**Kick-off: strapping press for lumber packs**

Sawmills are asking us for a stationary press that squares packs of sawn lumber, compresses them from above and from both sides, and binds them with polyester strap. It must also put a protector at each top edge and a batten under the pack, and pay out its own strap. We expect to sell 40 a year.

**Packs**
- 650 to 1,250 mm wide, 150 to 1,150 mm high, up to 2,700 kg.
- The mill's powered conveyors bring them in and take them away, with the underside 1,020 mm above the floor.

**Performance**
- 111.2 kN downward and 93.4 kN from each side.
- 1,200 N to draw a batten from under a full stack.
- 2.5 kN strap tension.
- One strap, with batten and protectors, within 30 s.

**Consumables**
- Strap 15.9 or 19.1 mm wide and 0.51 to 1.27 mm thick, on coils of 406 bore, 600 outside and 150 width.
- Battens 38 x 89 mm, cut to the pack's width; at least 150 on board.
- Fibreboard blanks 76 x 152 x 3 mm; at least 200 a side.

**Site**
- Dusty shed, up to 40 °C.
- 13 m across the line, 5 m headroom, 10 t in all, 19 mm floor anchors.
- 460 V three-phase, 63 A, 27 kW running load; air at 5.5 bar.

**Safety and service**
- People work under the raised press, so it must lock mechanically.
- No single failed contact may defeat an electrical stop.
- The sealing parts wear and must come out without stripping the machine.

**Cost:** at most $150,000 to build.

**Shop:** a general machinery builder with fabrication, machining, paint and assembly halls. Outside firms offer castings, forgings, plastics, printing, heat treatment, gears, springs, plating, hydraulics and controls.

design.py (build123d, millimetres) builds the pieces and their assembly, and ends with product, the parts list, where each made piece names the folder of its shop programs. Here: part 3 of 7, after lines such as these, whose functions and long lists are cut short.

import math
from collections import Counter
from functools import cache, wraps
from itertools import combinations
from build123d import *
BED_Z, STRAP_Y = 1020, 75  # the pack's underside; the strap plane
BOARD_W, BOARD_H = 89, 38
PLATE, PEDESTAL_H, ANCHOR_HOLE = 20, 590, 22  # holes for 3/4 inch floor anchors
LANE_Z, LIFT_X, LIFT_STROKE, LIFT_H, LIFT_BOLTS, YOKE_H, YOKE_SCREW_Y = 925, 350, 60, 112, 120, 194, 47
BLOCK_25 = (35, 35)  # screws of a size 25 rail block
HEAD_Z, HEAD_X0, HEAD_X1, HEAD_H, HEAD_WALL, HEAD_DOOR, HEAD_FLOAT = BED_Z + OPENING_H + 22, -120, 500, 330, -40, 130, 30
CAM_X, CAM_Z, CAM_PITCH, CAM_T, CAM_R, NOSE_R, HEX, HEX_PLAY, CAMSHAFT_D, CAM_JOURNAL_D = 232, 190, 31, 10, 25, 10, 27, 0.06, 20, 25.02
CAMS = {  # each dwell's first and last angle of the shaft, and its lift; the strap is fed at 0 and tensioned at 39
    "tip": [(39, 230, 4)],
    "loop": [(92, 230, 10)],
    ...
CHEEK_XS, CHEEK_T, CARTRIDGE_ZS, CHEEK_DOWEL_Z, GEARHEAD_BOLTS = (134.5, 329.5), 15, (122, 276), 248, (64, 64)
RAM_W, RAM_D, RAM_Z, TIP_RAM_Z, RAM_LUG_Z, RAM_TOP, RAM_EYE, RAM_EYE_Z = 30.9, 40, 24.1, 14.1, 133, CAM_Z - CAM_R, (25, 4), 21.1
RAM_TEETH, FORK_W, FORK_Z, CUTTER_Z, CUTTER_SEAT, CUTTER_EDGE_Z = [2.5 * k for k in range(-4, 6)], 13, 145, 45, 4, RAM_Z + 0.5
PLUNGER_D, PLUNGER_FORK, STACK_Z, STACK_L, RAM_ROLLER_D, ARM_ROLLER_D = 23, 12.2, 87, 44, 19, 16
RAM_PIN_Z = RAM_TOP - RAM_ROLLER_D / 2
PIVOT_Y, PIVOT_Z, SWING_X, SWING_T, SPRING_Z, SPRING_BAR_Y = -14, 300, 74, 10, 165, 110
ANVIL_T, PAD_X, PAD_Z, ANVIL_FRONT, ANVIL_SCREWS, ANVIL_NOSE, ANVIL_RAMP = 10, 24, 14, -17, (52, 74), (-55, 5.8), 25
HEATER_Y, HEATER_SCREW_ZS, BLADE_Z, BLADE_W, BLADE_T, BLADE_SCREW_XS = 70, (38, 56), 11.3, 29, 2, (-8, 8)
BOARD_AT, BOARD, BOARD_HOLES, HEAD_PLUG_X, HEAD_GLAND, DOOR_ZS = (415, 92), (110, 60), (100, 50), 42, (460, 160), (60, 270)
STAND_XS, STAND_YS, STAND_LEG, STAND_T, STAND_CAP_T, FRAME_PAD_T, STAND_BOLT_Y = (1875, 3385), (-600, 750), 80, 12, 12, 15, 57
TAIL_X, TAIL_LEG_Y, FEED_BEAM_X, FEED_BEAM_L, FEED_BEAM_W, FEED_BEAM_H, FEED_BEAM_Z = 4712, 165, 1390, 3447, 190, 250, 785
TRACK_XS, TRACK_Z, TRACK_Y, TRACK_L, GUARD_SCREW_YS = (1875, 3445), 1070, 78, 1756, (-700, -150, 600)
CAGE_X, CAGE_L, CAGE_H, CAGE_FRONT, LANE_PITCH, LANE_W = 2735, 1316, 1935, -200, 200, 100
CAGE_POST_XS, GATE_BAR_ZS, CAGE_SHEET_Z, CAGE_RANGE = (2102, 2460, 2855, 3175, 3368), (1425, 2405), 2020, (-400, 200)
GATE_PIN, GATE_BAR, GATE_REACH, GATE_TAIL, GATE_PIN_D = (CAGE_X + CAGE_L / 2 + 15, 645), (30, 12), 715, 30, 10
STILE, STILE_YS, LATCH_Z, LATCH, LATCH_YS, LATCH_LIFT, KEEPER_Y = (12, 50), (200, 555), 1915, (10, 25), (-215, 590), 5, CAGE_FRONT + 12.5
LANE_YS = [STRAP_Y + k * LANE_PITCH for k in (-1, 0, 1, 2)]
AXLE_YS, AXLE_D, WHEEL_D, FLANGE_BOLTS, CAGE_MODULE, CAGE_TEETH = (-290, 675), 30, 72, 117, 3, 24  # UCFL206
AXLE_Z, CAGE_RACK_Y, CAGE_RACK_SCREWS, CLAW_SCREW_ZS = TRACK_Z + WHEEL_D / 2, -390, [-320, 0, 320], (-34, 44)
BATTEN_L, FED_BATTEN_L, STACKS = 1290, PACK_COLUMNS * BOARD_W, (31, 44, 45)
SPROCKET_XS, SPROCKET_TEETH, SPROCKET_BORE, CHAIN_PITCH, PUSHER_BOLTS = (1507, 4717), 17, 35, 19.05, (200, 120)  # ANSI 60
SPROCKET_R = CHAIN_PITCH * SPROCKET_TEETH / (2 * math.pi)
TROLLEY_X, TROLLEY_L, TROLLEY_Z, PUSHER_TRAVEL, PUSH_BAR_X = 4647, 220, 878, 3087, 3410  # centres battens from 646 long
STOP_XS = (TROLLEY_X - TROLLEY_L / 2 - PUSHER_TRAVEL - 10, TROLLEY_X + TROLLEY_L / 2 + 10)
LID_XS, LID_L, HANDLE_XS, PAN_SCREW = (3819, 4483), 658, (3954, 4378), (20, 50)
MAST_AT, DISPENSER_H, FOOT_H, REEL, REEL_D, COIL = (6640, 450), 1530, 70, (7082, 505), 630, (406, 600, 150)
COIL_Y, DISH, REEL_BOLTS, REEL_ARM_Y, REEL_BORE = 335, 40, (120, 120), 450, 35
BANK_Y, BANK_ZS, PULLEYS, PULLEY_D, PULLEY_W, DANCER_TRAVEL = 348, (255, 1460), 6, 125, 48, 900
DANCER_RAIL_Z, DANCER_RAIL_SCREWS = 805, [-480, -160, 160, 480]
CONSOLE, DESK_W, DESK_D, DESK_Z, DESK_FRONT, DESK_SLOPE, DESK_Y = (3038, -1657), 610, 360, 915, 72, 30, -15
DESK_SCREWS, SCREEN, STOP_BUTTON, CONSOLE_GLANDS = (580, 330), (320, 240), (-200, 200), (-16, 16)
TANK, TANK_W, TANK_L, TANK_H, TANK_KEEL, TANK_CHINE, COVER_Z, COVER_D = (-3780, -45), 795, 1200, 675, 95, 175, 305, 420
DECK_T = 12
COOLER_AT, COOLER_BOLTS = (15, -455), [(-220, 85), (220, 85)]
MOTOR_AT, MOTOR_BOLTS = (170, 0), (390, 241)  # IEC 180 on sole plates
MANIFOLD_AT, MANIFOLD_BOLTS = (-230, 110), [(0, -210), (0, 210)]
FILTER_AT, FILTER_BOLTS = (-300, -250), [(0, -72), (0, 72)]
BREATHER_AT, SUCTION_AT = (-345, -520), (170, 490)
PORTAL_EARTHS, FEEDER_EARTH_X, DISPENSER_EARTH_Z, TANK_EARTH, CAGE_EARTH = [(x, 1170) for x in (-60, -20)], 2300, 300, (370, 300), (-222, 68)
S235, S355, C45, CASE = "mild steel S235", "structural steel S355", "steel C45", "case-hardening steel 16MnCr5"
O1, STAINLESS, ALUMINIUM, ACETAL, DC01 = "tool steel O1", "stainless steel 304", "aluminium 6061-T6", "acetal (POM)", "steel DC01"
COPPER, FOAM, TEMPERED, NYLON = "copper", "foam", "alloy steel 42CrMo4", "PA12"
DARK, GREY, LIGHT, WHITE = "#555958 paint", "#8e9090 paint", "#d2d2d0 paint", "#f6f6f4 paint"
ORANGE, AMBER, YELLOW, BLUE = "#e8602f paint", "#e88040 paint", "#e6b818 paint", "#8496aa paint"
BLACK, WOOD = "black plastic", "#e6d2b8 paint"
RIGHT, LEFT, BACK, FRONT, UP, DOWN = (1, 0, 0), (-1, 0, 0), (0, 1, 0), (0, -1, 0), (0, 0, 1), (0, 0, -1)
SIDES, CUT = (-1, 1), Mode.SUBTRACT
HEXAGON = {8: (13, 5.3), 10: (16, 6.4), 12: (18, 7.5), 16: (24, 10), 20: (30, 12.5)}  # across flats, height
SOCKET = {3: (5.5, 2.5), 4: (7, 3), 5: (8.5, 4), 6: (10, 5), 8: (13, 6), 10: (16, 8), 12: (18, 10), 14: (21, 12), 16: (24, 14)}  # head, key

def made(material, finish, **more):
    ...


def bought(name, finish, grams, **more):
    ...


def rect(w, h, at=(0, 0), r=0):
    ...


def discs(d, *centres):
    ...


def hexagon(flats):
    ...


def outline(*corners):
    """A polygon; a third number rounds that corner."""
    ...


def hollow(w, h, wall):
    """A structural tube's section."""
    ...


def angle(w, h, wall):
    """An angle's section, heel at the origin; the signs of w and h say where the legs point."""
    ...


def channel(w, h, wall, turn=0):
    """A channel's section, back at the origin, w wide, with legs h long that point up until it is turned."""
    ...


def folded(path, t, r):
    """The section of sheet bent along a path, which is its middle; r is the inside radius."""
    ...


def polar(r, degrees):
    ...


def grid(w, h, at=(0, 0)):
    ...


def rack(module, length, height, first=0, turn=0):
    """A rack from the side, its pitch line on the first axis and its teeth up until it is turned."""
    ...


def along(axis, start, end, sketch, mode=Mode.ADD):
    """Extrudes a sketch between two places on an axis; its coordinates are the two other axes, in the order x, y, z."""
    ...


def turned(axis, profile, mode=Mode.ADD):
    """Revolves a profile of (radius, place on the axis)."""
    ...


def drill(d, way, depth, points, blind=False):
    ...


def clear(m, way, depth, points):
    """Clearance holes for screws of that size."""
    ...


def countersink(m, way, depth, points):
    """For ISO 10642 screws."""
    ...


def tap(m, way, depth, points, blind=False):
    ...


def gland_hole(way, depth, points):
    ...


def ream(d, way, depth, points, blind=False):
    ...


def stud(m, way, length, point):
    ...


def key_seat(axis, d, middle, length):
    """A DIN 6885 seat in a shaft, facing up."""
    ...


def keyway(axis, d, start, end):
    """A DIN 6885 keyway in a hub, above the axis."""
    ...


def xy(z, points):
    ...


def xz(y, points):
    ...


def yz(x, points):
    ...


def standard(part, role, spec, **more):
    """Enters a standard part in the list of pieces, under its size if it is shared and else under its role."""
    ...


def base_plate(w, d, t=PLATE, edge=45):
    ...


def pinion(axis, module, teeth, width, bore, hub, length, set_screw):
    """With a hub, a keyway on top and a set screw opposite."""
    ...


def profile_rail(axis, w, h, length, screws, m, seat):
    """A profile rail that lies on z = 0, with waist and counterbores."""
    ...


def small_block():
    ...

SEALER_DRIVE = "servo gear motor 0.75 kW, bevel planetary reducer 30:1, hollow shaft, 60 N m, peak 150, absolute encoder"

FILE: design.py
def ram(nose_z, nose_d):
    """Toothed nose, shank with the plunger's bore, and the lug on which the return spring bears."""
    half = RAM_D / 2 - 0.05
    nose = [(nose_d / 2, nose_z), (nose_d / 2, 35, 5), (half, 35)] if nose_d < RAM_D else [(half, nose_z)]
    along("X", -RAM_W / 2, RAM_W / 2, outline(*nose, (half, RAM_TOP), (-38, RAM_TOP), (-38, RAM_LUG_Z), (-half, RAM_LUG_Z, 5), *[(-y, *rest) for y, *rest in reversed(nose)]))
    along("Z", FORK_Z, RAM_TOP, rect(FORK_W, 100), CUT)
    drill(PLUNGER_D + 0.1, DOWN, RAM_TOP - STACK_Z, [(0, 0, RAM_TOP)])
    drill(8, RIGHT, RAM_W, [(-RAM_W / 2, 0, RAM_PIN_Z - 1)])  # lets the roller's pin give 2
    for x in RAM_TEETH:
        along("Y", -half, half, outline((x - 1, nose_z), (x + 1, nose_z), (x, nose_z + 1)), CUT)


@made(O1, "steel")
def make_tip_gripper():
    """The strap is fed through its eye, and cut at the eye's far edge; the nose holds the end that comes back."""
    with BuildPart() as part:
        ram(TIP_RAM_Z, RAM_D)
        with BuildSketch(Plane.YZ.offset(-RAM_W / 2)):
            with Locations((0, RAM_EYE_Z)):
                SlotOverall(*RAM_EYE)
        extrude(amount=RAM_W, mode=CUT)
        chamfer(part.faces().sort_by(Axis.X)[0].inner_wires().sort_by(Axis.Z)[0].edges(), 1.5)
    return part.part


@made(O1, "steel")
def make_loop_gripper():
    with BuildPart() as part:
        ram(RAM_Z, 22)
    return part.part


@made(O1, "steel")
def make_press_ram():
    with BuildPart() as part:
        ram(RAM_Z, 22)
        along("Z", RAM_Z, CUTTER_Z + 10, rect(2 * CUTTER_SEAT, 100, (-RAM_W / 2, 0)), CUT)
        tap(4, RIGHT, 10, [(CUTTER_SEAT - RAM_W / 2, 0, CUTTER_Z)], blind=True)
    return part.part


@made(O1, "steel")
def make_cutter():
    """Flat on z, with its edge along y = 0."""
    length = CUTTER_Z + 10 - CUTTER_EDGE_Z
    with BuildPart() as part:
        along("X", -11, 11, outline((0, 0), (length, 0), (length, 3.9), (3.9, 3.9)))
        countersink(4, UP, 3.9, [(0, CUTTER_Z - CUTTER_EDGE_Z, 0)])
    return part.part


@made(C45, "steel")
def make_ram_plunger():
    with BuildPart() as part:
        along("Z", STACK_Z + STACK_L, RAM_TOP - 1, discs(PLUNGER_D))
        along("Z", FORK_Z, RAM_TOP, rect(PLUNGER_FORK, 100), CUT)
        ream(6, RIGHT, PLUNGER_D, [(-PLUNGER_D / 2, 0, RAM_PIN_Z)])
    return part.part


@bought("stack of 33 disc springs DIN 2093 A 22.5, in threes, 46.75 free, 3.9 kN at 44", "blackened steel", 97, material="spring steel")
def make_disc_stack():
    with BuildPart() as part:
        turned("Z", [(5.6, 0), (11.25, 0), (11.25, STACK_L), (5.6, STACK_L)])
    return part.part


@bought("yoke track roller NATV6, 6 x 19 x 12, C0 7.9 kN", "steel", 21)
def make_ram_roller():
    with BuildPart() as part:
        turned("X", [(3, -6), (RAM_ROLLER_D / 2, -6), (RAM_ROLLER_D / 2, 6), (3, 6)])
    return part.part


def lift(name):
    return CAMS[name][-1][2]


def cam(name):
    """Straight flanks join the base circle to the noses at the ends of each dwell."""
    follower, rounds, normals = 0 if name in ("heater", "anvil") else 270, [(Vector(), CAM_R)], []
    for first, last, rise in reversed(CAMS[name]):
        noses = [(Vector(polar(CAM_R + rise - NOSE_R, follower - a)), NOSE_R) for a in (last, first)]
        rounds += [noses[0], (Vector(), CAM_R + rise), noses[1]]
    for (a, r), (b, next_r) in zip(rounds, rounds[1:] + rounds[:1]):
        normals.append(math.degrees(math.atan2((b - a).Y, (b - a).X) - math.acos(round((r - next_r) / (b - a).length, 12))))
    with BuildSketch() as shape:
        with BuildLine():
            arcs = [CenterArc(centre, r, normals[k - 1], (normals[k] - normals[k - 1]) % 360) for k, (centre, r) in enumerate(rounds)]
            for a, b in zip(arcs, arcs[1:] + arcs[:1]):
                if (a @ 1 - b @ 0).length > 0.01:
                    Line(a @ 1, b @ 0)
        make_face()
    with BuildPart() as part:
        along("X", -CAM_T / 2, CAM_T / 2, shape.sketch)
        along("X", -CAM_T / 2, CAM_T / 2, hexagon(HEX + HEX_PLAY), CUT)
    return part.part


@made(CASE, "steel")
def make_heater_cam():
    return cam("heater")


@made(CASE, "steel")
def make_tip_cam():
    return cam("tip")


@made(CASE, "steel")
def make_press_cam():
    return cam("press")


@made(CASE, "steel")
def make_loop_cam():
    return cam("loop")


@made(CASE, "steel")
def make_anvil_cam():
    return cam("anvil")


def camshaft_half():
    return 3 * CAM_PITCH - CAM_T / 2


@made(TEMPERED, "steel")
def make_camshaft():
    half, journal = camshaft_half(), CAM_JOURNAL_D / 2
    with BuildPart() as part:
        along("X", -half, half, hexagon(HEX))
        turned("X", [(0, -half - 16), (11.7, -half - 16), (journal, -half - 15), (journal, -half), (0, -half)])
        turned("X", [(0, half), (9.99, half), (9.99, half + 69), (9, half + 70), (0, half + 70)])
        key_seat("X", CAMSHAFT_D, half + 30, 40)
        tap(6, LEFT, 14, [(half + 70, 0, 0)], blind=True)
    return part.part


@made(S235, "zinc steel")
def make_cam_spacer():
    half = (CAM_PITCH - CAM_T - 0.1) / 2
    with BuildPart() as part:
        turned("X", [(15.7, -half), (19, -half), (19, half), (15.7, half)])
    return part.part


def cartridge_cheek():
    along("X", -CHEEK_T / 2, CHEEK_T / 2, outline((HEAD_WALL, 108), (SPRING_BAR_Y + 18, 108, 8), (SPRING_BAR_Y + 18, 200, 8), (30, 325, 8), (HEAD_WALL, 325)))
    tap(8, BACK, 18, [(0, HEAD_WALL, z) for z in CARTRIDGE_ZS], blind=True)
    ream(8, BACK, 17, [(0, HEAD_WALL, CHEEK_DOWEL_Z)], blind=True)
    ream(16, RIGHT, CHEEK_T, [(-CHEEK_T / 2, PIVOT_Y, PIVOT_Z)])
    tap(6, DOWN, 325 - PIVOT_Z - 7, [(0, PIVOT_Y, 325)])
    clear(6, RIGHT, CHEEK_T, [(-CHEEK_T / 2, SPRING_BAR_Y + 9, SPRING_Z + s * 12) for s in SIDES])


@made(ALUMINIUM, "aluminium")
def make_bearing_cheek():
    """For a NUP205 bearing."""
    with BuildPart() as part:
        cartridge_cheek()
        along("X", -CHEEK_T / 2, CHEEK_T / 2, discs(46, (0, CAM_Z)), CUT)
        along("X", CHEEK_T / 2 - 13, CHEEK_T / 2, discs(51.96, (0, CAM_Z)), CUT)
    return part.part


@made(ALUMINIUM, "aluminium")
def make_drive_cheek():
    with BuildPart() as part:
        cartridge_cheek()
        along("X", -CHEEK_T / 2, CHEEK_T / 2, discs(38, (0, CAM_Z)), CUT)
        clear(6, RIGHT, CHEEK_T, yz(-CHEEK_T / 2, grid(*GEARHEAD_BOLTS, (0, CAM_Z))))
    return part.part


@bought(SEALER_DRIVE, BLACK, 7500)
def make_sealer_servo():
    with BuildPart() as part:
        along("X", 0, 90, rect(90, 90, r=6))
        along("Y", -70, -45, discs(70, (46, 0)))
        along("Y", -265, -70, rect(80, 80, (46, 0), 12))
        along("X", 0, 90, discs(35.1), CUT)
        tap(6, RIGHT, 12, yz(0, grid(*GEARHEAD_BOLTS)), blind=True)
        drill(20, DOWN, 6, [(31, -240, 40), (61, -240, 40)])  # power and encoder sockets
    return part.part


@bought(SEALER_DRIVE, "steel", 600)
def make_sealer_sleeve():
    """The gear motor's hollow output; it carries the camshaft's right end."""
    with BuildPart() as part:
        turned("X", [(10, -CHEEK_T - 2), (17.5, -CHEEK_T - 2), (17.5, 90.05), (30, 90.05), (30, 96), (0, 96), (0, 54), (10, 54)])
        keyway("X", CAMSHAFT_D, -CHEEK_T - 2, 54)
        clear(6, LEFT, 42, [(96, 0, 0)])
    return part.part


@made("hardened shaft steel", "chrome")
def make_swing_shaft():
    with BuildPart() as part:
        along("X", CHEEK_XS[0] - CHEEK_T / 2 - CAM_X, CHEEK_XS[1] + CHEEK_T / 2 - CAM_X, discs(16))
    return part.part


def sleeve(length):
    with BuildPart() as part:
        turned("X", [(8.5, -length / 2), (11, -length / 2), (11, length / 2), (8.5, length / 2)])
    return part.part


@made(S235, "zinc steel")
def make_long_sleeve():
    return sleeve(2 * SWING_X - SWING_T - 0.2)


@made(S235, "zinc steel")
def make_short_sleeve():
    return sleeve(CAM_X - SWING_X - SWING_T / 2 - CHEEK_XS[0] - CHEEK_T / 2 - 0.1)


def follower_at():
    """On a swing arm, when the cam's base circle is under it."""
    return CAM_R + ARM_ROLLER_D / 2, CAM_Z


def swing_angle():
    """How far a cam's dwell swings an arm."""
    arm, shaft = (math.dist((PIVOT_Y, PIVOT_Z), to) for to in (follower_at(), (0, CAM_Z)))
    opened = lambda reach: math.degrees(math.acos((arm**2 + shaft**2 - reach**2) / (2 * arm * shaft)))
    return opened(follower_at()[0] + lift("anvil")) - opened(follower_at()[0])


@made(S355, "blackened steel")
def make_swing_arm():
    """Its pivot lies over the counterplate's front edge, so that this lifts off ledge and sill as it swings."""
    hub = [(PIVOT_Y - 18, PIVOT_Z - 20, 16), (PIVOT_Y - 18, PIVOT_Z + 18, 16), (PIVOT_Y + 18, PIVOT_Z + 18, 16)]
    with BuildPart() as part:
        along("X", -SWING_T / 2, SWING_T / 2, outline(*hub, (58, 205, 20), (58, 84, 10), (84, 69, 6), (84, PAD_Z), (40, PAD_Z), (40, 150, 10), (24, 175, 10), (24, 215, 10)))
        ream(16.05, RIGHT, SWING_T, [(-SWING_T / 2, PIVOT_Y, PIVOT_Z)])
        tap(6, RIGHT, SWING_T, yz(-SWING_T / 2, [follower_at()]))
        tap(5, RIGHT, SWING_T, [(-SWING_T / 2, HEATER_Y, z) for z in HEATER_SCREW_ZS])
        tap(6, UP, 13, [(0, y, PAD_Z) for y in ANVIL_SCREWS], blind=True)
        tap(5, FRONT, 14, [(0, 58, SPRING_Z)], blind=True)  # its screw's head centres the spring
    return part.part


@bought("stud track roller KR16, M6", "steel", 19)
def make_arm_roller():
    with BuildPart() as part:
        turned("X", [(0, 0), (5.5, 0), (5.5, 1), (ARM_ROLLER_D / 2, 1), (ARM_ROLLER_D / 2, 12), (0, 12)])
        along("X", 9, 12, hexagon(4), CUT)
        stud(6, LEFT, SWING_T, (0, 0, 0))
    return part.part


@made(S235, "blackened steel")
def make_spring_bar():
    half = (CHEEK_XS[1] - CHEEK_XS[0] - CHEEK_T) / 2
    with BuildPart() as part:
        along("X", -half, half, rect(16, 50, (8, 0)))
        drill(15.5, BACK, 4, [(-SWING_X, 0, 13), (SWING_X, 0, 0)])  # spring seats
        for s in SIDES:
            tap(6, (-s, 0, 0), 12, [(s * half, 9, z) for z in (-12, 12)], blind=True)
    return part.part


@made(O1, "steel")
def make_counterplate():
    """The anvil under the strap, from the middle ram's axis; its nose leads the strap's tip in, the step stops it, and the loop is gripped on top of the step."""
    nose, edge = ANVIL_NOSE
    with BuildPart() as part:
        along("Z", 0, PAD_Z, outline((nose, ANVIL_FRONT), (46, ANVIL_FRONT), (46, 33, 8), (SWING_X + 12, 44, 4), (SWING_X + 12, 86, 6), (SWING_X - 16, 86, 6), (24, 44, 12), (nose, 32, 4)))
        along("X", nose, PAD_X, rect(200, 10, (0, ANVIL_T + 5)), CUT)
        along("Y", -50, 50, outline((nose, edge), (nose + (ANVIL_T - edge) / math.tan(math.radians(ANVIL_RAMP)), ANVIL_T), (nose, ANVIL_T)), CUT)
        chamfer(part.edges().filter_by(Axis.X).group_by(Axis.Y)[0].sort_by(Axis.Z)[0], 1)
        countersink(6, UP, PAD_Z, [(SWING_X, y, 0) for y in ANVIL_SCREWS])
    return part.part


@made(STAINLESS, "stainless steel")
def make_heater_bracket():
    """From the middle ram's axis; thin stainless steel keeps the heat out of the arm."""
    face = SWING_T / 2 - SWING_X
    with BuildPart() as part:
        along("Y", HEATER_Y - 10, HEATER_Y + 10, folded([(face + 1.25, HEATER_SCREW_ZS[1] + 10), (face + 1.25, BLADE_Z - 1.25), (BLADE_W / 2, BLADE_Z - 1.25)], 2.5, 2.5))
        clear(5, RIGHT, 2.5, [(face, HEATER_Y, z) for z in HEATER_SCREW_ZS])
        clear(4, UP, 2.5, [(x, HEATER_Y, BLADE_Z - 2.5) for x in BLADE_SCREW_XS])
    return part.part


@made(COPPER, "nickel")
def make_heater_blade():
    """Swings in between the strap's two ends."""
    with BuildPart() as part:
        along("Z", 0, BLADE_T, rect(BLADE_W, HEATER_Y + 20, (0, HEATER_Y / 2), 3))
        clear(4, UP, BLADE_T, [(x, HEATER_Y, 0) for x in BLADE_SCREW_XS])
    return part.part


@bought("heater block 24 V 100 W with thermocouple, thermostat and thermal fuse", "brass", 42)
def make_heater():
    with BuildPart() as part:
        along("Z", 0, 9.5, rect(BLADE_W, 18, r=2))
        tap(4, UP, 9.5, [(x, 0, 0) for x in BLADE_SCREW_XS])
    return part.part


@bought("spacer 3.2 x 7 x 10, polyamide", "white plastic", 0.4, material="PA6")
def make_board_spacer():
    with BuildPart() as part:
        turned("Z", [(1.6, 0), (3.5, 0), (3.5, 10), (1.6, 10)])
    return part.part


@made("FR4", "green")
def make_head_board():
    """Switches the heater."""
    with BuildPart() as part:
        along("Z", 0, 1.6, rect(*BOARD))
        drill(3.2, DOWN, 1.6, xy(1.6, grid(*BOARD_HOLES)))
    return part.part


# ---------------------------------------------------------------- batten feeder: stands and frame
def floor_strip(length):
    with BuildPart() as part:
        along("Y", -length / 2, length / 2, rect(100, STAND_T, (0, STAND_T / 2)))
        drill(ANCHOR_HOLE, DOWN, STAND_T, [(0, s * (length / 2 - 40), STAND_T) for s in SIDES])
    return part.part


@made(S235, GREY)
def make_stand_strip():
    return floor_strip(1680)


@made(S235, GREY)
def make_tail_strip():
    return floor_strip(680)


@made(S235, GREY)
def make_stand_leg():
    with BuildPart() as part:
        along("Z", 0, PEDESTAL_H - STAND_T - STAND_CAP_T, hollow(STAND_LEG, STAND_LEG, 4))
        drill(8, FRONT, 4, [(0, STAND_LEG / 2, 40)])  # vent
    return part.part


@made(S235, GREY)
def make_stand_cap():
    with BuildPart() as part:
        along("Z", 0, STAND_CAP_T, rect(120, 160, r=10))
        clear(12, UP, STAND_CAP_T, [(0, s * STAND_BOLT_Y, 0) for s in SIDES])
    return part.part


@made(S235, DARK)
def make_frame_pad():
    with BuildPart() as part:
        along("Z", 0, FRAME_PAD_T, rect(120, 160, r=10))
        tap(12, UP, FRAME_PAD_T, [(0, s * STAND_BOLT_Y, 0) for s in SIDES])
    return part.part


FRAME_Z, FRAME_TOP = PEDESTAL_H + FRAME_PAD_T, LANE_Z - 35
FRAME_L, FRAME_D = STAND_XS[1] - STAND_XS[0] - STAND_LEG, STAND_YS[1] - STAND_YS[0] - STAND_LEG


@made(S235, DARK)
def make_frame_post():
    with BuildPart() as part:
        along("Z", 0, FRAME_TOP - FRAME_Z, hollow(STAND_LEG, STAND_LEG, 4))
        drill(8, FRONT, 4, [(0, STAND_LEG / 2, 110)])  # vent
    return part.part


@made(S235, DARK)
def make_frame_sill():
    with BuildPart() as part:
        along("Y", -FRAME_D / 2, FRAME_D / 2, hollow(60, 50, 4))
        drill(8, UP, 4, [(0, 300, -25)])  # vent
    return part.part


def frame_rail(size):
    with BuildPart() as part:
        along("X", -FRAME_L / 2, FRAME_L / 2, hollow(size, size, 4))
        drill(8, UP, 4, [(0, 0, -size / 2)])  # vent
    return part.part


@made(S235, DARK)
def make_lower_rail():
    return frame_rail(50)


@made(S235, DARK)
def make_upper_rail():
    return frame_rail(70)


@made(S235, DARK)
def make_deck():
    with BuildPart() as part:
        along("Z", 0, 3, rect(FRAME_L - 20, depth := (FRAME_D + STAND_LEG - FEED_BEAM_W) / 2 + 20, (0, FEED_BEAM_W / 2 + depth / 2)))
    return part.part


@made(S235, DARK)
def make_post_head():
    with BuildPart() as part:
        along("Z", 0, STAND_T, rect(130, 90, (22, 0), 6))
    return part.part


@made(S235, DARK)
def make_track_riser():
    with BuildPart() as part:
        along("Z", 0, TRACK_Z - 50 - FRAME_TOP - STAND_T, hollow(44, 80, 4))
        drill(8, FRONT, 4, [(0, 40, 40)])  # vent
    return part.part


def cage_track(side):
    with BuildPart() as part:
        along("Y", -TRACK_L / 2, TRACK_L / 2, hollow(50, 50, 8))
        tap(8, (-side, 0, 0), 8, [(side * 25, y - TRACK_Y, 0) for y in GUARD_SCREW_YS])
    return part.part


@made(S355, DARK)
def make_left_cage_track():
    return cage_track(-1)


@made(S355, DARK)
def make_right_cage_track():
    return cage_track(1)


@made(S235, DARK)
def make_cage_stop():
    with BuildPart() as part:
        along("Z", 0, 50, rect(30, 30))
    return part.part


@made(S235, DARK)
def make_rack_seat():
    with BuildPart() as part:
        along("Y", -350, 350, rect(15, 22, (7.5, -2)))
        tap(8, LEFT, 15, [(15, y, 0) for y in CAGE_RACK_SCREWS])
    return part.part

@made(C45, "blackened steel")
def make_cage_rack():
    with BuildPart() as part:
        along("X", 0, 30, rack(CAGE_MODULE, 740, 30, AXLE_YS[0] - CAGE_RACK_Y))
        clear(8, LEFT, 30, [(30, y, -17) for y in CAGE_RACK_SCREWS])
    return part.part


def low_guard(side):
    """From the outer face of its track."""
    with BuildPart() as part:
        along("Y", -940, 865, folded([(side * 1.5, -68), (side * 1.5, 118.5), (-side * 48, 118.5)], 3, 3))
        along("X", -3, 3, rect(176, 90, (STRAP_Y - 55, -68), 6), CUT)
        clear(8, (side, 0, 0), 3, [(0, y, 0) for y in GUARD_SCREW_YS])
    return part.part


@made(S235, YELLOW)
def make_left_low_guard():
    return low_guard(-1)


@made(S235, YELLOW)
def make_right_low_guard():
    return low_guard(1)


# ---------------------------------------------------------------- feed beam and pusher
def cross_bar_places():
    return [(x, TROLLEY_Z) for x in STOP_XS] + [(SPROCKET_XS[0], FEED_BEAM_Z)]


def feed_channel(side):
    """From its left end and its back."""
    with BuildPart() as part:
        along("X", 0, FEED_BEAM_L, channel(FEED_BEAM_H, 60, 8, 90 * side))
        clear(8, (0, -side, 0), 8, [(x - FEED_BEAM_X, 0, z - FEED_BEAM_Z) for x, z in cross_bar_places()])
        tap(6, DOWN, 8, [(PAN_SCREW[0], side * (PAN_SCREW[1] - FEED_BEAM_W / 2), 8 - FEED_BEAM_H / 2)])
        if side > 0:
            tap(6, FRONT, 8, [(FEEDER_EARTH_X - FEED_BEAM_X, 0, 0)])
        else:
            drill(48, BACK, 8, [(SPROCKET_XS[1] - FEED_BEAM_X, 0, 0)])
            tap(8, BACK, 8, xz(0, grid(*PUSHER_BOLTS, (SPROCKET_XS[1] - FEED_BEAM_X, 0))))
    return part.part


@made(S235, DARK)
def make_front_channel():
    return feed_channel(-1)


@made(S235, DARK)
def make_rear_channel():
    return feed_channel(1)


@made(S235, DARK)
def make_trolley_guide():
    with BuildPart() as part:
        along("X", STOP_XS[0] + 15, STOP_XS[1] - 15, channel(32, 20, 6, 90))
    return part.part


@made(S235, DARK)
def make_beam_end():
    with BuildPart() as part:
        along("X", 0, 6, rect(FEED_BEAM_W, FEED_BEAM_H + 60, (0, 30)))
    return part.part


@made(S235, DARK)
def make_beam_pan():
    """Lies in the beam, and shuts the chain in from below"""
    with BuildPart() as part:
        along("X", 2, FEED_BEAM_L - 2, rect(160, 3, (0, 1.5)))
        clear(6, DOWN, 3, [(PAN_SCREW[0], s * PAN_SCREW[1], 3) for s in SIDES])
    return part.part


@made(S235, DARK)
def make_tail_sill():
    with BuildPart() as part:
        along("Y", -TAIL_LEG_Y - 35, TAIL_LEG_Y + 35, hollow(100, FEED_BEAM_Z - FEED_BEAM_H / 2 - FRAME_Z, 5))
    return part.part


@made(S235, DARK)
def make_skid():
    """The batten slides on two of these from the cage to the bed"""
    with BuildPart() as part:
        along("X", 0, 660, rect(30, 14, (0, 7)))
    return part.part


@made(S235, DARK)
def make_beam_lid():
    half = FEED_BEAM_W / 2 - 1.5
    with BuildPart() as part:
        along("X", -LID_L / 2, LID_L / 2, folded([(-half, 0), (-half, 58.5), (half, 58.5), (half, 0)], 3, 3))
    return part.part


HANDLE = (12, 132, 44, 24)  # rod, span, rise, bend


@made(S235, GREY)
def make_lid_handle():
    rod, span, rise, bend = HANDLE
    with BuildPart() as part:
        with BuildLine(Plane.XZ):
            FilletPolyline((-span / 2, 0), (-span / 2, rise), (span / 2, rise), (span / 2, 0), radius=bend)
        with BuildSketch():
            with Locations((-span / 2, 0)):
                Circle(rod / 2)
        sweep()
    return part.part


@made(C45, "zinc steel")
def make_cross_bar():
    """Two are the trolley's stops, one is the idler's axle"""
    half = FEED_BEAM_W / 2 - 8
    with BuildPart() as part:
        along("Y", -half, half, discs(20))
        for s in SIDES:
            tap(8, (0, -s, 0), 16, [(0, s * half, 0)], blind=True)
    return part.part


def sprocket():
    along("Y", -5.5, 5.5, discs(2 * SPROCKET_R + 10))
    along("Y", -5.5, 5.5, discs(13, *[polar(SPROCKET_R + 0.5, 360 * k / SPROCKET_TEETH) for k in range(SPROCKET_TEETH)]), CUT)
    along("Y", -11, 11, discs(2 * SPROCKET_R - 18))


@bought("sprocket ANSI 60, 17 teeth, bore 35 with keyway", "steel", 1100)
def make_drive_sprocket():
    with BuildPart() as part:
        sprocket()
        along("Y", -32, -11, discs(66))
        along("Y", -32, 11, discs(35.04), CUT)
        keyway("Y", SPROCKET_BORE, -32, 11)
        tap(8, UP, 16, [(0, -22, -33)])
    return part.part


IDLER = "idler sprocket ANSI 60, 17 teeth, on a sealed ball bearing with locking collar, bore 20"


@bought(IDLER, "steel", 700)
def make_idler_sprocket():
    with BuildPart() as part:
        sprocket()
        along("Y", -11, 11, discs(30.1), CUT)
    return part.part


@bought(IDLER, "steel", 120)
def make_idler_collar():
    with BuildPart() as part:
        turned("Y", [(10, -14), (18, -14), (18, -11.05), (15, -11.05), (15, 11.05), (18, 11.05), (18, 22), (10, 22)])
        tap(6, DOWN, 9, [(0, 16.5, 18)])
    return part.part


@bought("roller chain ANSI 60, 354 links, with a tensioning attachment link", "blackened steel", 10200)
def make_chain():
    span = SPROCKET_XS[1] - SPROCKET_XS[0]
    with BuildSketch() as band:
        SlotCenterToCenter(span, 2 * SPROCKET_R + 18)
        SlotCenterToCenter(span, 2 * SPROCKET_R - 18, mode=CUT)
    with BuildPart() as part:
        along("Y", -11, 11, band.sketch)
        along("Y", -6.4, 6.4, discs(2 * SPROCKET_R + 12, (-span / 2, 0), (span / 2, 0)), CUT)
    return part.part


PUSHER_DRIVE = "worm gear motor 2.2 kW 460 V, 10:1, 91 N m, with brake and encoder"


def upright_motor(d, low, high, y):
    """A ribbed motor with its fan cover."""
    along("Z", low, high - 0.3 * d, discs(d - 16, (0, y)))
    along("Z", low + 20, high - 0.3 * d, discs(12, *[(polar(d / 2 - 9, a)[0], y + polar(d / 2 - 9, a)[1]) for a in range(10, 360, 20)]))
    with BuildPart() as cover:
        turned("Z", [(0, high - 0.3 * d), (d / 2, high - 0.3 * d), (d / 2, high, 0.15 * d), (0, high)])
    with Locations((0, y, 0)):
        add(cover.part)


@bought(PUSHER_DRIVE, BLUE, 34000)
def make_pusher_motor():
    with BuildPart() as part:
        along("Y", -12, 0, rect(228, 150, r=14))
        along("Y", -180, -12, rect(160, 170, r=30))
        along("Y", -192, -180, discs(110))
        along("Z", 85, 105, discs(100, (0, -112)))
        upright_motor(195, 105, 395, -112)
        along("Z", 150, 270, rect(30, 90, (-100, -112), 6))
        along("Y", -80, 0, discs(45.1), CUT)
        clear(8, BACK, 12, xz(-12, grid(*PUSHER_BOLTS)))
    return part.part


@bought(PUSHER_DRIVE, "steel", 2000)
def make_pusher_shaft():
    with BuildPart() as part:
        turned("Y", [(0, -80), (22.5, -80), (22.5, 63), (17.5, 63), (17.5, 105), (16.5, 106), (0, 106)])
        key_seat("Y", SPROCKET_BORE, 85, 36)
    return part.part


TROLLEY_T, TROLLEY_W, BLADE_TAB = 19.7, FEED_BEAM_W - 16 - 12 - 0.6, 100
TROLLEY_SLOT = (BLADE_TAB + 0.1, PLATE + 0.2)


@made(ACETAL, "white plastic")
def make_trolley():
    with BuildPart() as part:
        along("Z", -TROLLEY_T / 2, TROLLEY_T / 2, rect(TROLLEY_L, TROLLEY_W, r=6))
        along("Z", -TROLLEY_T / 2, TROLLEY_T / 2, rect(*TROLLEY_SLOT), CUT)
        drill(9, DOWN, TROLLEY_T, xy(TROLLEY_T / 2, grid(BLADE_TAB, PLATE)))  # corner reliefs
    return part.part


@made(S235, "zinc steel")
def make_pusher_blade():
    """From the trolley's middle; its tab goes through the trolley to the chain, and its tail gets under the stack on the way back"""
    low, top, half = FEED_BEAM_Z + SPROCKET_R + 9 - TROLLEY_Z, LANE_Z + 3 - TROLLEY_Z, BLADE_TAB / 2
    with BuildPart() as part:
        along("Y", -PLATE / 2, PLATE / 2, outline((-half, low), (half, low), (half, TROLLEY_T / 2), (80, TROLLEY_T / 2), (80, 20), (180, 20), (180, 32), (136, top), (-80, top), (-80, TROLLEY_T / 2), (-half, TROLLEY_T / 2)))
        ream(10, BACK, PLATE, [(s * 30, -PLATE / 2, -TROLLEY_T / 2 - 5) for s in SIDES])
    return part.part


@made(S235, "zinc steel")
def make_push_bar():
    """Its tail is a ramp that lifts the stack on the way back"""
    length = TROLLEY_X + 110 - PUSH_BAR_X
    with BuildPart() as part:
        along("Y", -30, 30, outline((0, -15), (length + 15 * math.tan(math.radians(60)), -15), (length - 15 * math.tan(math.radians(60)), 15), (0, 15)))
    return part.part


# ---------------------------------------------------------------- cage
CAGE_TOP = LANE_Z + CAGE_H
WALL_YS = [y + LANE_PITCH / 2 for y in LANE_YS]
CAGE_BACK = WALL_YS[-1] + (LANE_PITCH - LANE_W) / 2


def cage_bar(section):
    with BuildPart() as part:
        along("X", -CAGE_L / 2, CAGE_L / 2, section)
    return part.part


@made(S235, ORANGE)
def make_front_shoe_bar():
    return cage_bar(rect(60, 10, (30, -5)))


@made(S235, ORANGE)
def make_lane_shoe():
    """Reaches into the lanes on both sides; the pusher's blade runs between two."""
    return cage_bar(rect(LANE_PITCH - 30, 10, (0, -5)))


@made(S235, ORANGE)
def make_cage_skirt():
    return cage_bar(rect(6, 70, (-3, 35)))


@made(S235, ORANGE)
def make_front_top_rail():
    return cage_bar(hollow(25, 40, 2.5))


@made(S235, ORANGE)
def make_lane_top_rail():
    return cage_bar(hollow(LANE_PITCH - LANE_W, 40, 2.5))


def cage_post(depth):
    with BuildPart() as part:
        along("Z", 0, CAGE_H, hollow(50, depth, 2.5))
        drill(6, LEFT, 2.5, [(25, 0, 280)])  # vent
    return part.part


@made(S235, ORANGE)
def make_front_post():
    return cage_post(25)


@made(S235, ORANGE)
def make_lane_post():
    return cage_post(LANE_PITCH - LANE_W)


@made(S235, ORANGE)
def make_lead_in_rail():
    with BuildPart() as part:
        along("X", -560, 560, angle(20, 40, 4))
    return part.part


@made(S235, ORANGE)
def make_cage_end_rail():
    with BuildPart() as part:
        along("Y", CAGE_FRONT, CAGE_BACK, rect(12, 50))
    return part.part


@made(S235, ORANGE)
def make_gate_bar():
    """From its hinge pin; the tail meets the cage's back when the gate is open."""
    w, t = GATE_BAR
    with BuildPart() as part:
        along("Z", -t / 2, t / 2, outline((-w / 2, -GATE_REACH), (w / 2, -GATE_REACH, 20), (w / 2, GATE_TAIL, 20), (-w / 2, GATE_TAIL)))
        drill(GATE_PIN_D + 0.2, DOWN, t, [(0, 0, t / 2)])
    return part.part


def gate_swing():
    half = GATE_BAR[0] / 2
    return math.degrees(math.acos((CAGE_BACK + 2 - GATE_PIN[1]) / math.hypot(half, GATE_TAIL)) - math.atan2(half, GATE_TAIL))


@made(S235, ORANGE)
def make_gate_lug():
    w, t = GATE_BAR
    with BuildPart() as part:
        along("Z", -t / 2, t / 2, outline((-w / 2, -60), (w / 2, -60, 20), (w / 2, w / 2, 14), (-w / 2, w / 2, 14)))
        tap(8, DOWN, t, [(0, 0, t / 2)])
    return part.part


def latch_stop_z():
    """Under the latch's tail, where a screw's head ends its lift."""
    lift = math.radians(LATCH_LIFT)
    return -(LATCH[1] + SOCKET[8][0]) / 2 / math.cos(lift) - (STILE_YS[1] - STILE_YS[0]) * math.tan(lift)


@made(S235, ORANGE)
def make_gate_stile():
    """One carries the latch's pivot, the other its stop."""
    half = (GATE_BAR_ZS[1] - GATE_BAR_ZS[0] - GATE_BAR[1]) / 2
    with BuildPart() as part:
        along("Z", -half, half, rect(*STILE, (-STILE[0] / 2, 0)))
        tap(8, LEFT, STILE[0], [(0, 0, z) for z in (0, latch_stop_z())])
    return part.part


@made(S235, ORANGE)
def make_latch_bar():
    """From its screw, whose shoulder is longer than the bar is thick; the longer arm drops into the keeper by its own weight."""
    with BuildPart() as part:
        along("Y", *(y - STILE_YS[0] for y in LATCH_YS), rect(*LATCH, (LATCH[0] / 2, 0)))
        drill(GATE_PIN_D + 0.2, LEFT, LATCH[0], [(LATCH[0], 0, 0)])
    return part.part


@bought("shoulder screw ISO 7379, 10 x 12, M8", "blackened steel", 20)
def make_shoulder_screw():
    r, shoulder = GATE_PIN_D / 2, GATE_BAR[1] + 0.25
    with BuildPart() as part:
        turned("Z", [(0, 0), (r, 0), (r, shoulder), (8, shoulder), (8, shoulder + 7), (0, shoulder + 7)])
        along("Z", shoulder + 3, shoulder + 7, hexagon(5), CUT)
        stud(8, DOWN, 11, (0, 0, 0))
    return part.part


@made(S235, ORANGE)
def make_latch_keeper():
    """From the front post and the latch's middle; its ramp lifts the latch as the gate is shut."""
    inner, seat = STILE[0] + 0.5, -LATCH[1] / 2
    outer = inner + GATE_BAR[1] + 1.5  # takes the latch anywhere on its screw's shoulder
    with BuildPart() as part:
        along("Y", -5, 5, outline((0, seat - 18), (outer + 30, seat - 18, 4), (outer + 30, seat - 4), (outer + 4, seat + 14), (outer, seat + 14), (outer, seat), (inner, seat), (inner, 25, 3), (0, 25)))
    return part.part


@made(S235, ORANGE)
def make_cage_end_sheet():
    with BuildPart() as part:
        along("X", -2, 0, rect(CAGE_BACK - CAGE_FRONT - 10, 1640))
    return part.part


@made(S235, ORANGE)
def make_cage_back_sheet():
    with BuildPart() as part:
        along("Y", 0, 2, rect(CAGE_L - 20, 1640))
    return part.part


@made(S235, ORANGE)
def make_cage_side():
    """From the axles' height; the lowest batten passes under it."""
    with BuildPart() as part:
        along("X", -6, 6, outline((AXLE_YS[0] - 55, -80, 10), (CAGE_FRONT - 10, low := LANE_Z + BOARD_H + 7 - AXLE_Z), (CAGE_BACK + 10, low), (AXLE_YS[1] + 55, -80, 10), (AXLE_YS[1] + 55, 84, 10), (AXLE_YS[0] - 55, 84, 10)))
        along("X", -6, 6, discs(42, *[(y, 0) for y in AXLE_YS]), CUT)
        tap(12, RIGHT, 12, [(-6, y, s * FLANGE_BOLTS / 2) for y in AXLE_YS for s in SIDES])
        tap(6, RIGHT, 12, yz(-6, [CAGE_EARTH]))
        clear(8, RIGHT, 12, [(-6, LANE_YS[3], TRACK_Z - 25 + z - AXLE_Z) for z in CLAW_SCREW_ZS])
    return part.part


def hold_down(reach):
    """From the cage's side plate; its jaws lie over and under the track, and keep the cage from tipping"""
    with BuildPart() as part:
        along("Y", -PLATE / 2, PLATE / 2, outline((0, -42), (reach + 16, -42, 4), (reach + 16, -26), (reach - 1, -26), (reach - 1, 26), (reach + 16, 26), (reach + 16, 60, 4), (0, 60)))
        tap(8, RIGHT, 12, [(0, 0, z) for z in CLAW_SCREW_ZS], blind=True)
    return part.part


@made(S235, ORANGE)
def make_long_claw():
    return hold_down(CAGE_X - CAGE_L / 2 - 12 - TRACK_XS[0] - 25)


@made(S235, ORANGE)
def make_short_claw():
    return hold_down(TRACK_XS[1] - 25 - CAGE_X - CAGE_L / 2 - 12)


def oval_flange():
    along("X", 0, 13, outline((0, -92, 16), (46, 0, 60), (0, 92, 16), (-46, 0, 60)))
    clear(12, LEFT, 13, [(13, 0, s * FLANGE_BOLTS / 2) for s in SIDES])


@bought("flange bearing UCFL206", DARK, 600)
def make_flange_bearing():
    with BuildPart() as part:
        oval_flange()
        along("X", 13, 31, discs(70))
        turned("X", [(0, 0), (24, 0), (24, 6), (20.05, 6), (20.05, 31), (0, 31)], CUT)
    return part.part


@bought("flange bearing UCFL206", "steel", 220)
def make_flange_insert():
    with BuildPart() as part:
        turned("X", [(15, 2), (23, 2), (23, 5.95), (20, 5.95), (20, 31.05), (23, 31.05), (23, 40), (15, 40)])
        tap(6, DOWN, 9, [(35.5, 0, 23)])
    return part.part


CAGE_DRIVE = "worm gear motor 0.37 kW 460 V, 50:1, hollow shaft 30, 72 N m, with brake and encoder"


@bought(CAGE_DRIVE, BLUE, 12000)
def make_cage_motor():
    """From the cage's right side plate, turned half round."""
    with BuildPart() as part:
        along("X", 13, 38, discs(64))
        along("X", 38, 128, rect(140, 90, (20, 0), 14))
        along("Z", 45, 90, discs(60, (83, 55)))
        with BuildPart(mode=Mode.PRIVATE) as motor:
            upright_motor(140, 90, 325, 0)
            along("Z", 125, 255, rect(50, 80, (88, 0), 6))
        with Locations((83, 55, 0)):
            add(motor.part)
        oval_flange()
        along("X", 0, 128, discs(46.1), CUT)
    return part.part


@bought(CAGE_DRIVE, "steel", 1000)
def make_cage_sleeve():
    with BuildPart() as part:
        turned("X", [(15.01, 2), (23, 2), (23, 128.05), (27, 128.05), (27, 140), (15.01, 140)])
        keyway("X", AXLE_D, 2, 140)
        tap(6, UP, 13, [(134, 0, -27)])
    return part.part


AXLE_X, AXLE_HALF = sum(TRACK_XS) / 2, (TRACK_XS[1] - TRACK_XS[0]) / 2 + 21
AXLE_KEY_XS = (TRACK_XS[0] + 65, CAGE_X + CAGE_L / 2 - 83)


@made(C45, ORANGE)
def make_live_axle():
    with BuildPart() as part:
        along("X", -AXLE_HALF, AXLE_HALF, discs(AXLE_D))
        for x in AXLE_KEY_XS:
            key_seat("X", AXLE_D, x - AXLE_X, 40)
    return part.part


@made(C45, ORANGE)
def make_idle_axle():
    with BuildPart() as part:
        along("X", -AXLE_HALF, AXLE_HALF, discs(AXLE_D))
    return part.part


@made(C45, "zinc steel")
def make_cage_wheel():
    """From the middle of its track"""
    with BuildPart() as part:
        turned("X", [(15.02, -36), (42, -36), (43, -35), (43, -27), (42, -26), (WHEEL_D / 2, -26), (WHEEL_D / 2, 20), (WHEEL_D / 2 - 1, 21), (15.02, 21)])
        tap(6, DOWN, 29, [(-31, 0, 43)])
    return part.part


@made(C45, "steel")
def make_cage_pinion():
    return pinion("X", CAGE_MODULE, CAGE_TEETH, 28, AXLE_D, 52, 48, 8)


def battens(count, length=BATTEN_L):
    half, edge = BOARD_W / 2, 3
    side = [p for k in range(count) for p in ((half - edge, k * BOARD_H), (half, k * BOARD_H + edge), (half, (k + 1) * BOARD_H - edge))] + [(half - edge, count * BOARD_H)]
    with BuildPart() as part:
        along("X", -length / 2, length / 2, outline(*side, *[(-u, v) for u, v in reversed(side)]))
    return part.part


@bought("stack of 31 battens 38 x 89", WOOD, 61000, material="spruce", prop=True)
def make_front_stack():
    return battens(STACKS[0])


@bought("stack of 44 battens 38 x 89", WOOD, 86000, material="spruce", prop=True)
def make_feeding_stack():
    return battens(STACKS[1])


@bought("stack of 45 battens 38 x 89", WOOD, 88000, material="spruce", prop=True)
def make_full_stack():
    return battens(STACKS[2])


@bought("batten 38 x 89", WOOD, 1950, material="spruce", prop=True)
def make_batten():
    """Cut to the width of the pack on the bed"""
    return battens(1, FED_BATTEN_L)


# ---------------------------------------------------------------- dispenser
@made(S235, GREY)
def make_dispenser_foot():
    with BuildPart() as part:
        along("Y", -50, 50, rect(260, 10, (0, 5)))
        drill(14, DOWN, 10, [(s * 116, 0, 10) for s in SIDES])
    return part.part


@made(S235, GREY)
def make_mast_sole():
    with BuildPart() as part:
        along("Y", -325, 150, channel(200, FOOT_H - 10, 6, 180))
    return part.part


@made(S235, DARK)
def make_dispenser_mast():
    with BuildPart() as part:
        along("Z", 0, DISPENSER_H, hollow(180, 100, 6))
        tap(6, BACK, 6, [(0, -50, DANCER_RAIL_Z + z - FOOT_H) for z in DANCER_RAIL_SCREWS])
        tap(6, FRONT, 6, [(0, 50, DISPENSER_EARTH_Z - FOOT_H)])
        tap(5, BACK, 6, [(-50, -50, BANK_ZS[0] - FOOT_H + s * 12) for s in SIDES])
    return part.part


@made(S235, DARK)
def make_dispenser_cap():
    with BuildPart() as part:
        along("Z", 0, 3, rect(176, 96, r=10))
    return part.part


@made(S235, DARK)
def make_bank_block():
    with BuildPart() as part:
        along("Z", -50, 50, rect(100, depth := MAST_AT[1] - 50 - BANK_Y, (0, depth / 2)))
        drill(20, BACK, 14, [(0, 0, 0)], blind=True)
    return part.part


@made(S235, GREY)
def make_strap_guard():
    """Keeps the strap on the upper pulleys."""
    with BuildPart() as part:
        along("Y", -BANK_L - 60, 0, rect(60, 8))
    return part.part


@made(S235, DARK)
def make_dancer_stop():
    with BuildPart() as part:
        along("Y", 0, MAST_AT[1] - 50 - BANK_Y, rect(30, 20))
    return part.part


@made(S235, DARK)
def make_dancer_plate():
    with BuildPart() as part:
        along("Y", 0, 12, rect(150, 210, (0, 35), 8))
        drill(20, BACK, 12, [(0, 0, 0)])
        clear(6, BACK, 12, xz(0, grid(*BLOCK_25, (0, 95))))
    return part.part


BANK_L = PULLEYS * (PULLEY_W + 0.5) + 0.5


@made(S355, "zinc steel")
def make_bank_axle():
    with BuildPart() as part:
        turned("Y", [(0, 10), (9, 10), (9.95, 9), (9.95, 0), (15, 0), (15, -8), (12.48, -8), (12.48, -BANK_L - 7), (11.5, -BANK_L - 8), (0, -BANK_L - 8)])
        tap(12, BACK, 24, [(0, -BANK_L - 8, 0)], blind=True)
    return part.part


@made(ACETAL, "#6a6d6c plastic")
def make_pulley():
    r, half = PULLEY_D / 2, PULLEY_W / 2
    with BuildPart() as part:
        turned("Y", [(12.6, -half), (r, -half), (r, 4 - half), (r - 8, 4 - half), (r - 8, half - 4), (r, half - 4), (r, half), (12.6, half)])
    return part.part


@bought("profile rail size 25, 1020 long", "steel", 3300)
def make_dancer_rail():
    return profile_rail("X", 23, 22, 1020, DANCER_RAIL_SCREWS, 6, 13)


@bought("profile rail block size 25", "steel", 510)
def make_dancer_block():
    return small_block()


def proximity_switch():
    with BuildPart() as part:
        along("Z", 0, 36, rect(26, 40, r=3))
        clear(5, DOWN, 36, [(0, s * 12, 36) for s in SIDES])
        drill(10, DOWN, 30, [(0, s * 12, 36) for s in SIDES])
    return part.part


@bought("inductive proximity switch 24 V PNP, block form, M12 plug", YELLOW, 90)
def make_dancer_switch():
    return proximity_switch()


@made(S235, GREY)
def make_reel_arm():
    """From the reel's axis"""
    root = MAST_AT[0] + 90 - REEL[0]
    with BuildPart() as part:
        along("Y", 0, PLATE, outline((root, -82), (82, -82, 14), (82, 82, 14), (root, 82)))
        along("Y", 0, PLATE, discs(52), CUT)
        tap(8, BACK, PLATE, xz(0, grid(*REEL_BOLTS)))
    return part.part


REEL_DRIVE = "helical gear motor 0.37 kW 460 V, 18:1, 35 N m, with brake"


@bought(REEL_DRIVE, BLUE, 11000)
def make_reel_motor():
    with BuildPart() as part:
        along("Y", 0, 12, rect(150, 150, r=14))
        turned("Y", [(0, 12), (60, 12), (60, 110), (66, 110), (66, 300, 18), (0, 300)])
        along("Z", 60, 100, rect(80, 80, (0, 190), 6))
        along("Y", 0, 70, discs(45.1), CUT)
        clear(8, BACK, 12, xz(0, grid(*REEL_BOLTS)))
    return part.part


HUB_Y = COIL_Y + COIL[2] / 2 + 2 - DISH  # the face on which the rear flange lies
HUB_L = REEL_ARM_Y - 5 - HUB_Y
FLANGE_SCREWS = grid(54, 54)  # they drive the rear flange


@bought(REEL_DRIVE, "steel", 1500)
def make_reel_shaft():
    tip = HUB_Y + 1 - REEL_ARM_Y - PLATE
    with BuildPart() as part:
        turned("Y", [(0, 70), (22.5, 70), (22.5, -PLATE - 5), (17.5, -PLATE - 5), (17.5, tip), (0, tip)])
        key_seat("Y", REEL_BORE, -PLATE - 25, 30)
        tap(20, BACK, 28, [(0, tip, 0)])
    return part.part


@made(S235, "zinc steel")
def make_reel_hub():
    with BuildPart() as part:
        turned("Y", [(17.52, 0), (59, 0), (60, 1), (60, 12), (32, 12), (32, HUB_L - 1), (31, HUB_L), (17.52, HUB_L)])
        keyway("Y", REEL_BORE, 0, HUB_L)
        tap(6, BACK, 12, xz(0, FLANGE_SCREWS))
    return part.part


def spun(path, t, r):
    with BuildPart() as part:
        revolve(Plane.XZ * folded(path, t, r), Axis.Z)
    return part.part


REEL_DISH = [(10.5, 1), (170, 1), (198, DISH + 1), (REEL_D / 2, DISH + 1)]


@made(DC01, AMBER)
def make_reel_flange():
    """Its dish centres the coil's 406 mm bore."""
    with BuildPart() as part:
        add(spun(REEL_DISH, 2, 8))
        clear(6, UP, 2, xy(0, FLANGE_SCREWS))
    return part.part


@bought("coil of polyester strap 19 x 1, 406 bore", "#8fc0a4 plastic", 27000, material="PETG", prop=True)
def make_coil():
    bore, outside, width = COIL
    with BuildPart() as part:
        turned("Y", [(bore / 2, -width / 2), (outside / 2, -width / 2), (outside / 2, width / 2), (bore / 2, width / 2)])
    return part.part


@made(S235, GREY, threads=[])
def make_reel_nut():
    with BuildPart() as part:
        turned("Z", [(0, 0), (44, 0), (45, 1), (45, 30), (28, 47), (28, 50), (0, 50)])
        tap(20, DOWN, 50, [(0, 0, 50)])
        drill(12, LEFT, 20, [(45, 0, 15)], blind=True)  # for a tommy bar
    return part.part


@cache
def hexagon_nut(name, d, height):
    with BuildPart() as part:
        along("Z", 0, height, hexagon(HEXAGON[d][0]))
        along("Z", 0, height, discs(d), CUT)
    return standard(part.part, name, f"ISO4032 M{d}")


@cache
def threaded_rod(name, d, length):
    with BuildPart() as part:
        along("Z", -length, 0, discs(d))
    return standard(part.part, name, f"ROD M{d}x{length}")


# ---------------------------------------------------------------- console
DESK_REAR = DESK_FRONT + DESK_D * math.tan(math.radians(DESK_SLOPE))
DESK_TOP_L = DESK_D / math.cos(math.radians(DESK_SLOPE))
SCREEN_SCREWS = (SCREEN[0] + 20, SCREEN[1] - 40)


@made(S235, GREY)
def make_console_base():
    with BuildPart() as part:
        base_plate(625, 625)
    return part.part


@made(S235, GREY)
def make_console_post():
    with BuildPart() as part:
        along("Z", 0, DESK_Z - PLATE, hollow(160, 160, 5))
        gland_hole(FRONT, 5, [(x, 80, 40) for x in CONSOLE_GLANDS])
    return part.part


@made(S235, GREY)
def make_desk_shell():
    half = DESK_D / 2 - 1.5
    with BuildPart() as part:
        along("X", 3 - DESK_W / 2, DESK_W / 2 - 3, folded([(-half, DESK_FRONT), (-half, 1.5), (half, 1.5), (half, DESK_REAR - 2)], 3, 3))
        along("Z", 0, 3, discs(100, (0, -DESK_Y)), CUT)
        along("Y", half - 1.5, half + 1.5, discs(22.5, STOP_BUTTON), CUT)  # for a 22 mm stop button
    return part.part


@made(S235, GREY)
def make_desk_side():
    with BuildPart() as part:
        along("X", -1.5, 1.5, outline((-DESK_D / 2, 0), (DESK_D / 2, 0), (DESK_D / 2, DESK_REAR), (-DESK_D / 2, DESK_FRONT)))
    return part.part


@made(S235, GREY)
def make_desk_ledge():
    with BuildPart() as part:
        along("Y", -185, 185, rect(DESK_W - 6 - DESK_SCREWS[0], 8, (0, -4)))
        tap(5, DOWN, 8, [(0, s * DESK_SCREWS[1] / 2, 0) for s in SIDES])
    return part.part


@made(S235, WHITE)
def make_desk_top():
    with BuildPart() as part:
        along("Z", 0, 5, rect(DESK_W, DESK_TOP_L, r=3))
        along("Z", 0, 5, rect(SCREEN[0] + 1, SCREEN[1] + 1, r=3), CUT)
        countersink(5, DOWN, 5, xy(5, grid(*DESK_SCREWS) + grid(*SCREEN_SCREWS)))
    return part.part


@bought("touch panel 15 inch, 24 V 20 W, flush front", WHITE, 3500)
def make_touch_panel():
    with BuildPart() as part:
        along("Z", 0, 5, rect(*SCREEN, r=3))
        along("Z", -10, 0, rect(SCREEN[0] + 36, SCREEN[1], r=3))
        along("Z", -45, -10, rect(SCREEN[0] - 20, SCREEN[1] - 20, r=3))
        tap(5, DOWN, 10, xy(0, grid(*SCREEN_SCREWS)))
    return part.part


@bought("emergency stop button 22 mm, two break contacts", "red plastic", 90)
def make_stop_button():
    with BuildPart() as part:
        turned("Z", [(0, 0), (0, 38), (20, 38, 8), (20, 24), (12, 22), (12, 8), (15, 8), (15, 0)])
        stud(22, DOWN, 30, (0, 0, 0))
    return part.part


@bought("ring nut M22 x 1 for a panel button", BLACK, 4, material="PA6")
def make_button_nut():
    with BuildPart() as part:
        along("Z", 0, 8, hexagon(28))
        tap(22, DOWN, 8, [(0, 0, 8)])
    return part.part


# ---------------------------------------------------------------- hydraulic power unit
@made(S235, GREY)
def make_tank_end():
    with BuildPart() as part:
        along("Y", -3, 3, rect(TANK_W, TANK_H, (0, TANK_H / 2)))
        along("Y", -3, 3, discs(COVER_D - 80, (0, COVER_Z)), CUT)
    return part.part


@made(S235, DARK)
def make_tank_shell():
    half = TANK_W / 2 - 10
    with BuildPart() as part:
        along("Y", 6 - TANK_L / 2, TANK_L / 2 - 6, folded([(-half, TANK_H), (-half, TANK_CHINE), (0, TANK_KEEL), (half, TANK_CHINE), (half, TANK_H)], 4, 6))
    return part.part


def on_deck(at, bolts):
    return [(at[0] + u, at[1] + v) for u, v in bolts]


def deck_bolts():
    return on_deck(COOLER_AT, COOLER_BOLTS) + grid(*MOTOR_BOLTS, MOTOR_AT) + on_deck(MANIFOLD_AT, MANIFOLD_BOLTS) + on_deck(FILTER_AT, FILTER_BOLTS)


@made(S235, GREY)
def make_tank_top():
    with BuildPart() as part:
        along("Z", 0, DECK_T, rect(TANK_W, TANK_L))
        along("Z", 0, DECK_T, discs(52, SUCTION_AT, FILTER_AT), CUT)
        along("Z", 0, DECK_T, discs(30, BREATHER_AT), CUT)
        tap(12, DOWN, DECK_T, xy(DECK_T, deck_bolts()))
        tap(6, DOWN, DECK_T, xy(DECK_T, [TANK_EARTH]))
    return part.part


@made(S235, GREY)
def make_cover_bar():
    """Across the cleanout hole, inside"""
    with BuildPart() as part:
        along("X", -COVER_D / 2, COVER_D / 2, rect(25, 50, (-12.5, 0)))
        tap(16, FRONT, 25, [(0, 0, 0)])
    return part.part


COVER_RISE, GASKET_T, GASKET_GAP, SEAL_T = 40, 6, 4, 1.5
COVER_DISH = [(8.5, 1.5), (40, 1.5), (172, COVER_RISE + 1.5), (COVER_D / 2, COVER_RISE + 1.5)]


@made(DC01, GREY)
def make_cleanout_cover():
    return spun(COVER_DISH, 3, 20)


@made(S235, "zinc steel")
def make_cover_spacer():
    """Stops the bolt when the gasket is squeezed by a third"""
    with BuildPart() as part:
        turned("Y", [(9, -6), (13, -6), (13, COVER_RISE + GASKET_GAP), (9, COVER_RISE + GASKET_GAP)])
    return part.part


@bought("bonded seal washer for M16, 16.7 x 24 x 1.5, steel and NBR", "zinc steel", 2)
def make_seal_washer():
    with BuildPart() as part:
        turned("Z", [(8.35, 0), (12, 0), (12, SEAL_T), (8.35, SEAL_T)])
    return part.part


@made(FOAM, "black rubber")
def make_cover_gasket():
    """Closed-cell NBR, which bears the oil"""
    with BuildPart() as part:
        turned("Z", [(COVER_D / 2 - 24, 0), (COVER_D / 2 - 8, 0), (COVER_D / 2 - 8, GASKET_T), (COVER_D / 2 - 24, GASKET_T)])
    return part.part


@made(S235, GREY)
def make_breather_pipe():
    with BuildPart() as part:
        turned("Z", [(18, 0), (21, 0), (21, 580), (18, 580)])
    return part.part


@bought("push-in breather cap with 10 micron filter and rubber plug, for 36 bore", GREY, 80, material="rubber NBR")
def make_breather():
    with BuildPart() as part:
        turned("Z", [(0, -20), (17, -20), (18.5, -16), (18.5, 0), (23, 0), (23, 30, 8), (0, 30)])
    return part.part


@bought("air-blast oil cooler 8 kW with fan 460 V 0.25 kW", "#b4b4b2 paint", 32000)
def make_oil_cooler():
    with BuildPart() as part:
        along("Y", -60, 60, rect(600, 465, (0, 267.5), 10))
        with Locations(*[(0, -60, 65 + 15 * k) for k in range(28)]):
            Box(500, 10, 7, mode=CUT)
        along("Y", 60, 105, discs(380, (0, 267.5)))
        along("Y", 105, 150, discs(130, (0, 267.5)))
        for x, _ in COOLER_BOLTS:
            along("X", x - 30, x + 30, outline((-60, 0), (105, 0), (105, 8), (55, 8), (55, 36), (-60, 36)))
        clear(12, DOWN, 8, xy(8, COOLER_BOLTS))
    return part.part


PUMP_SET = "motor pump set: 18.5 kW 460 V motor, bell housing and variable piston pump 71 cm3, 21 MPa"
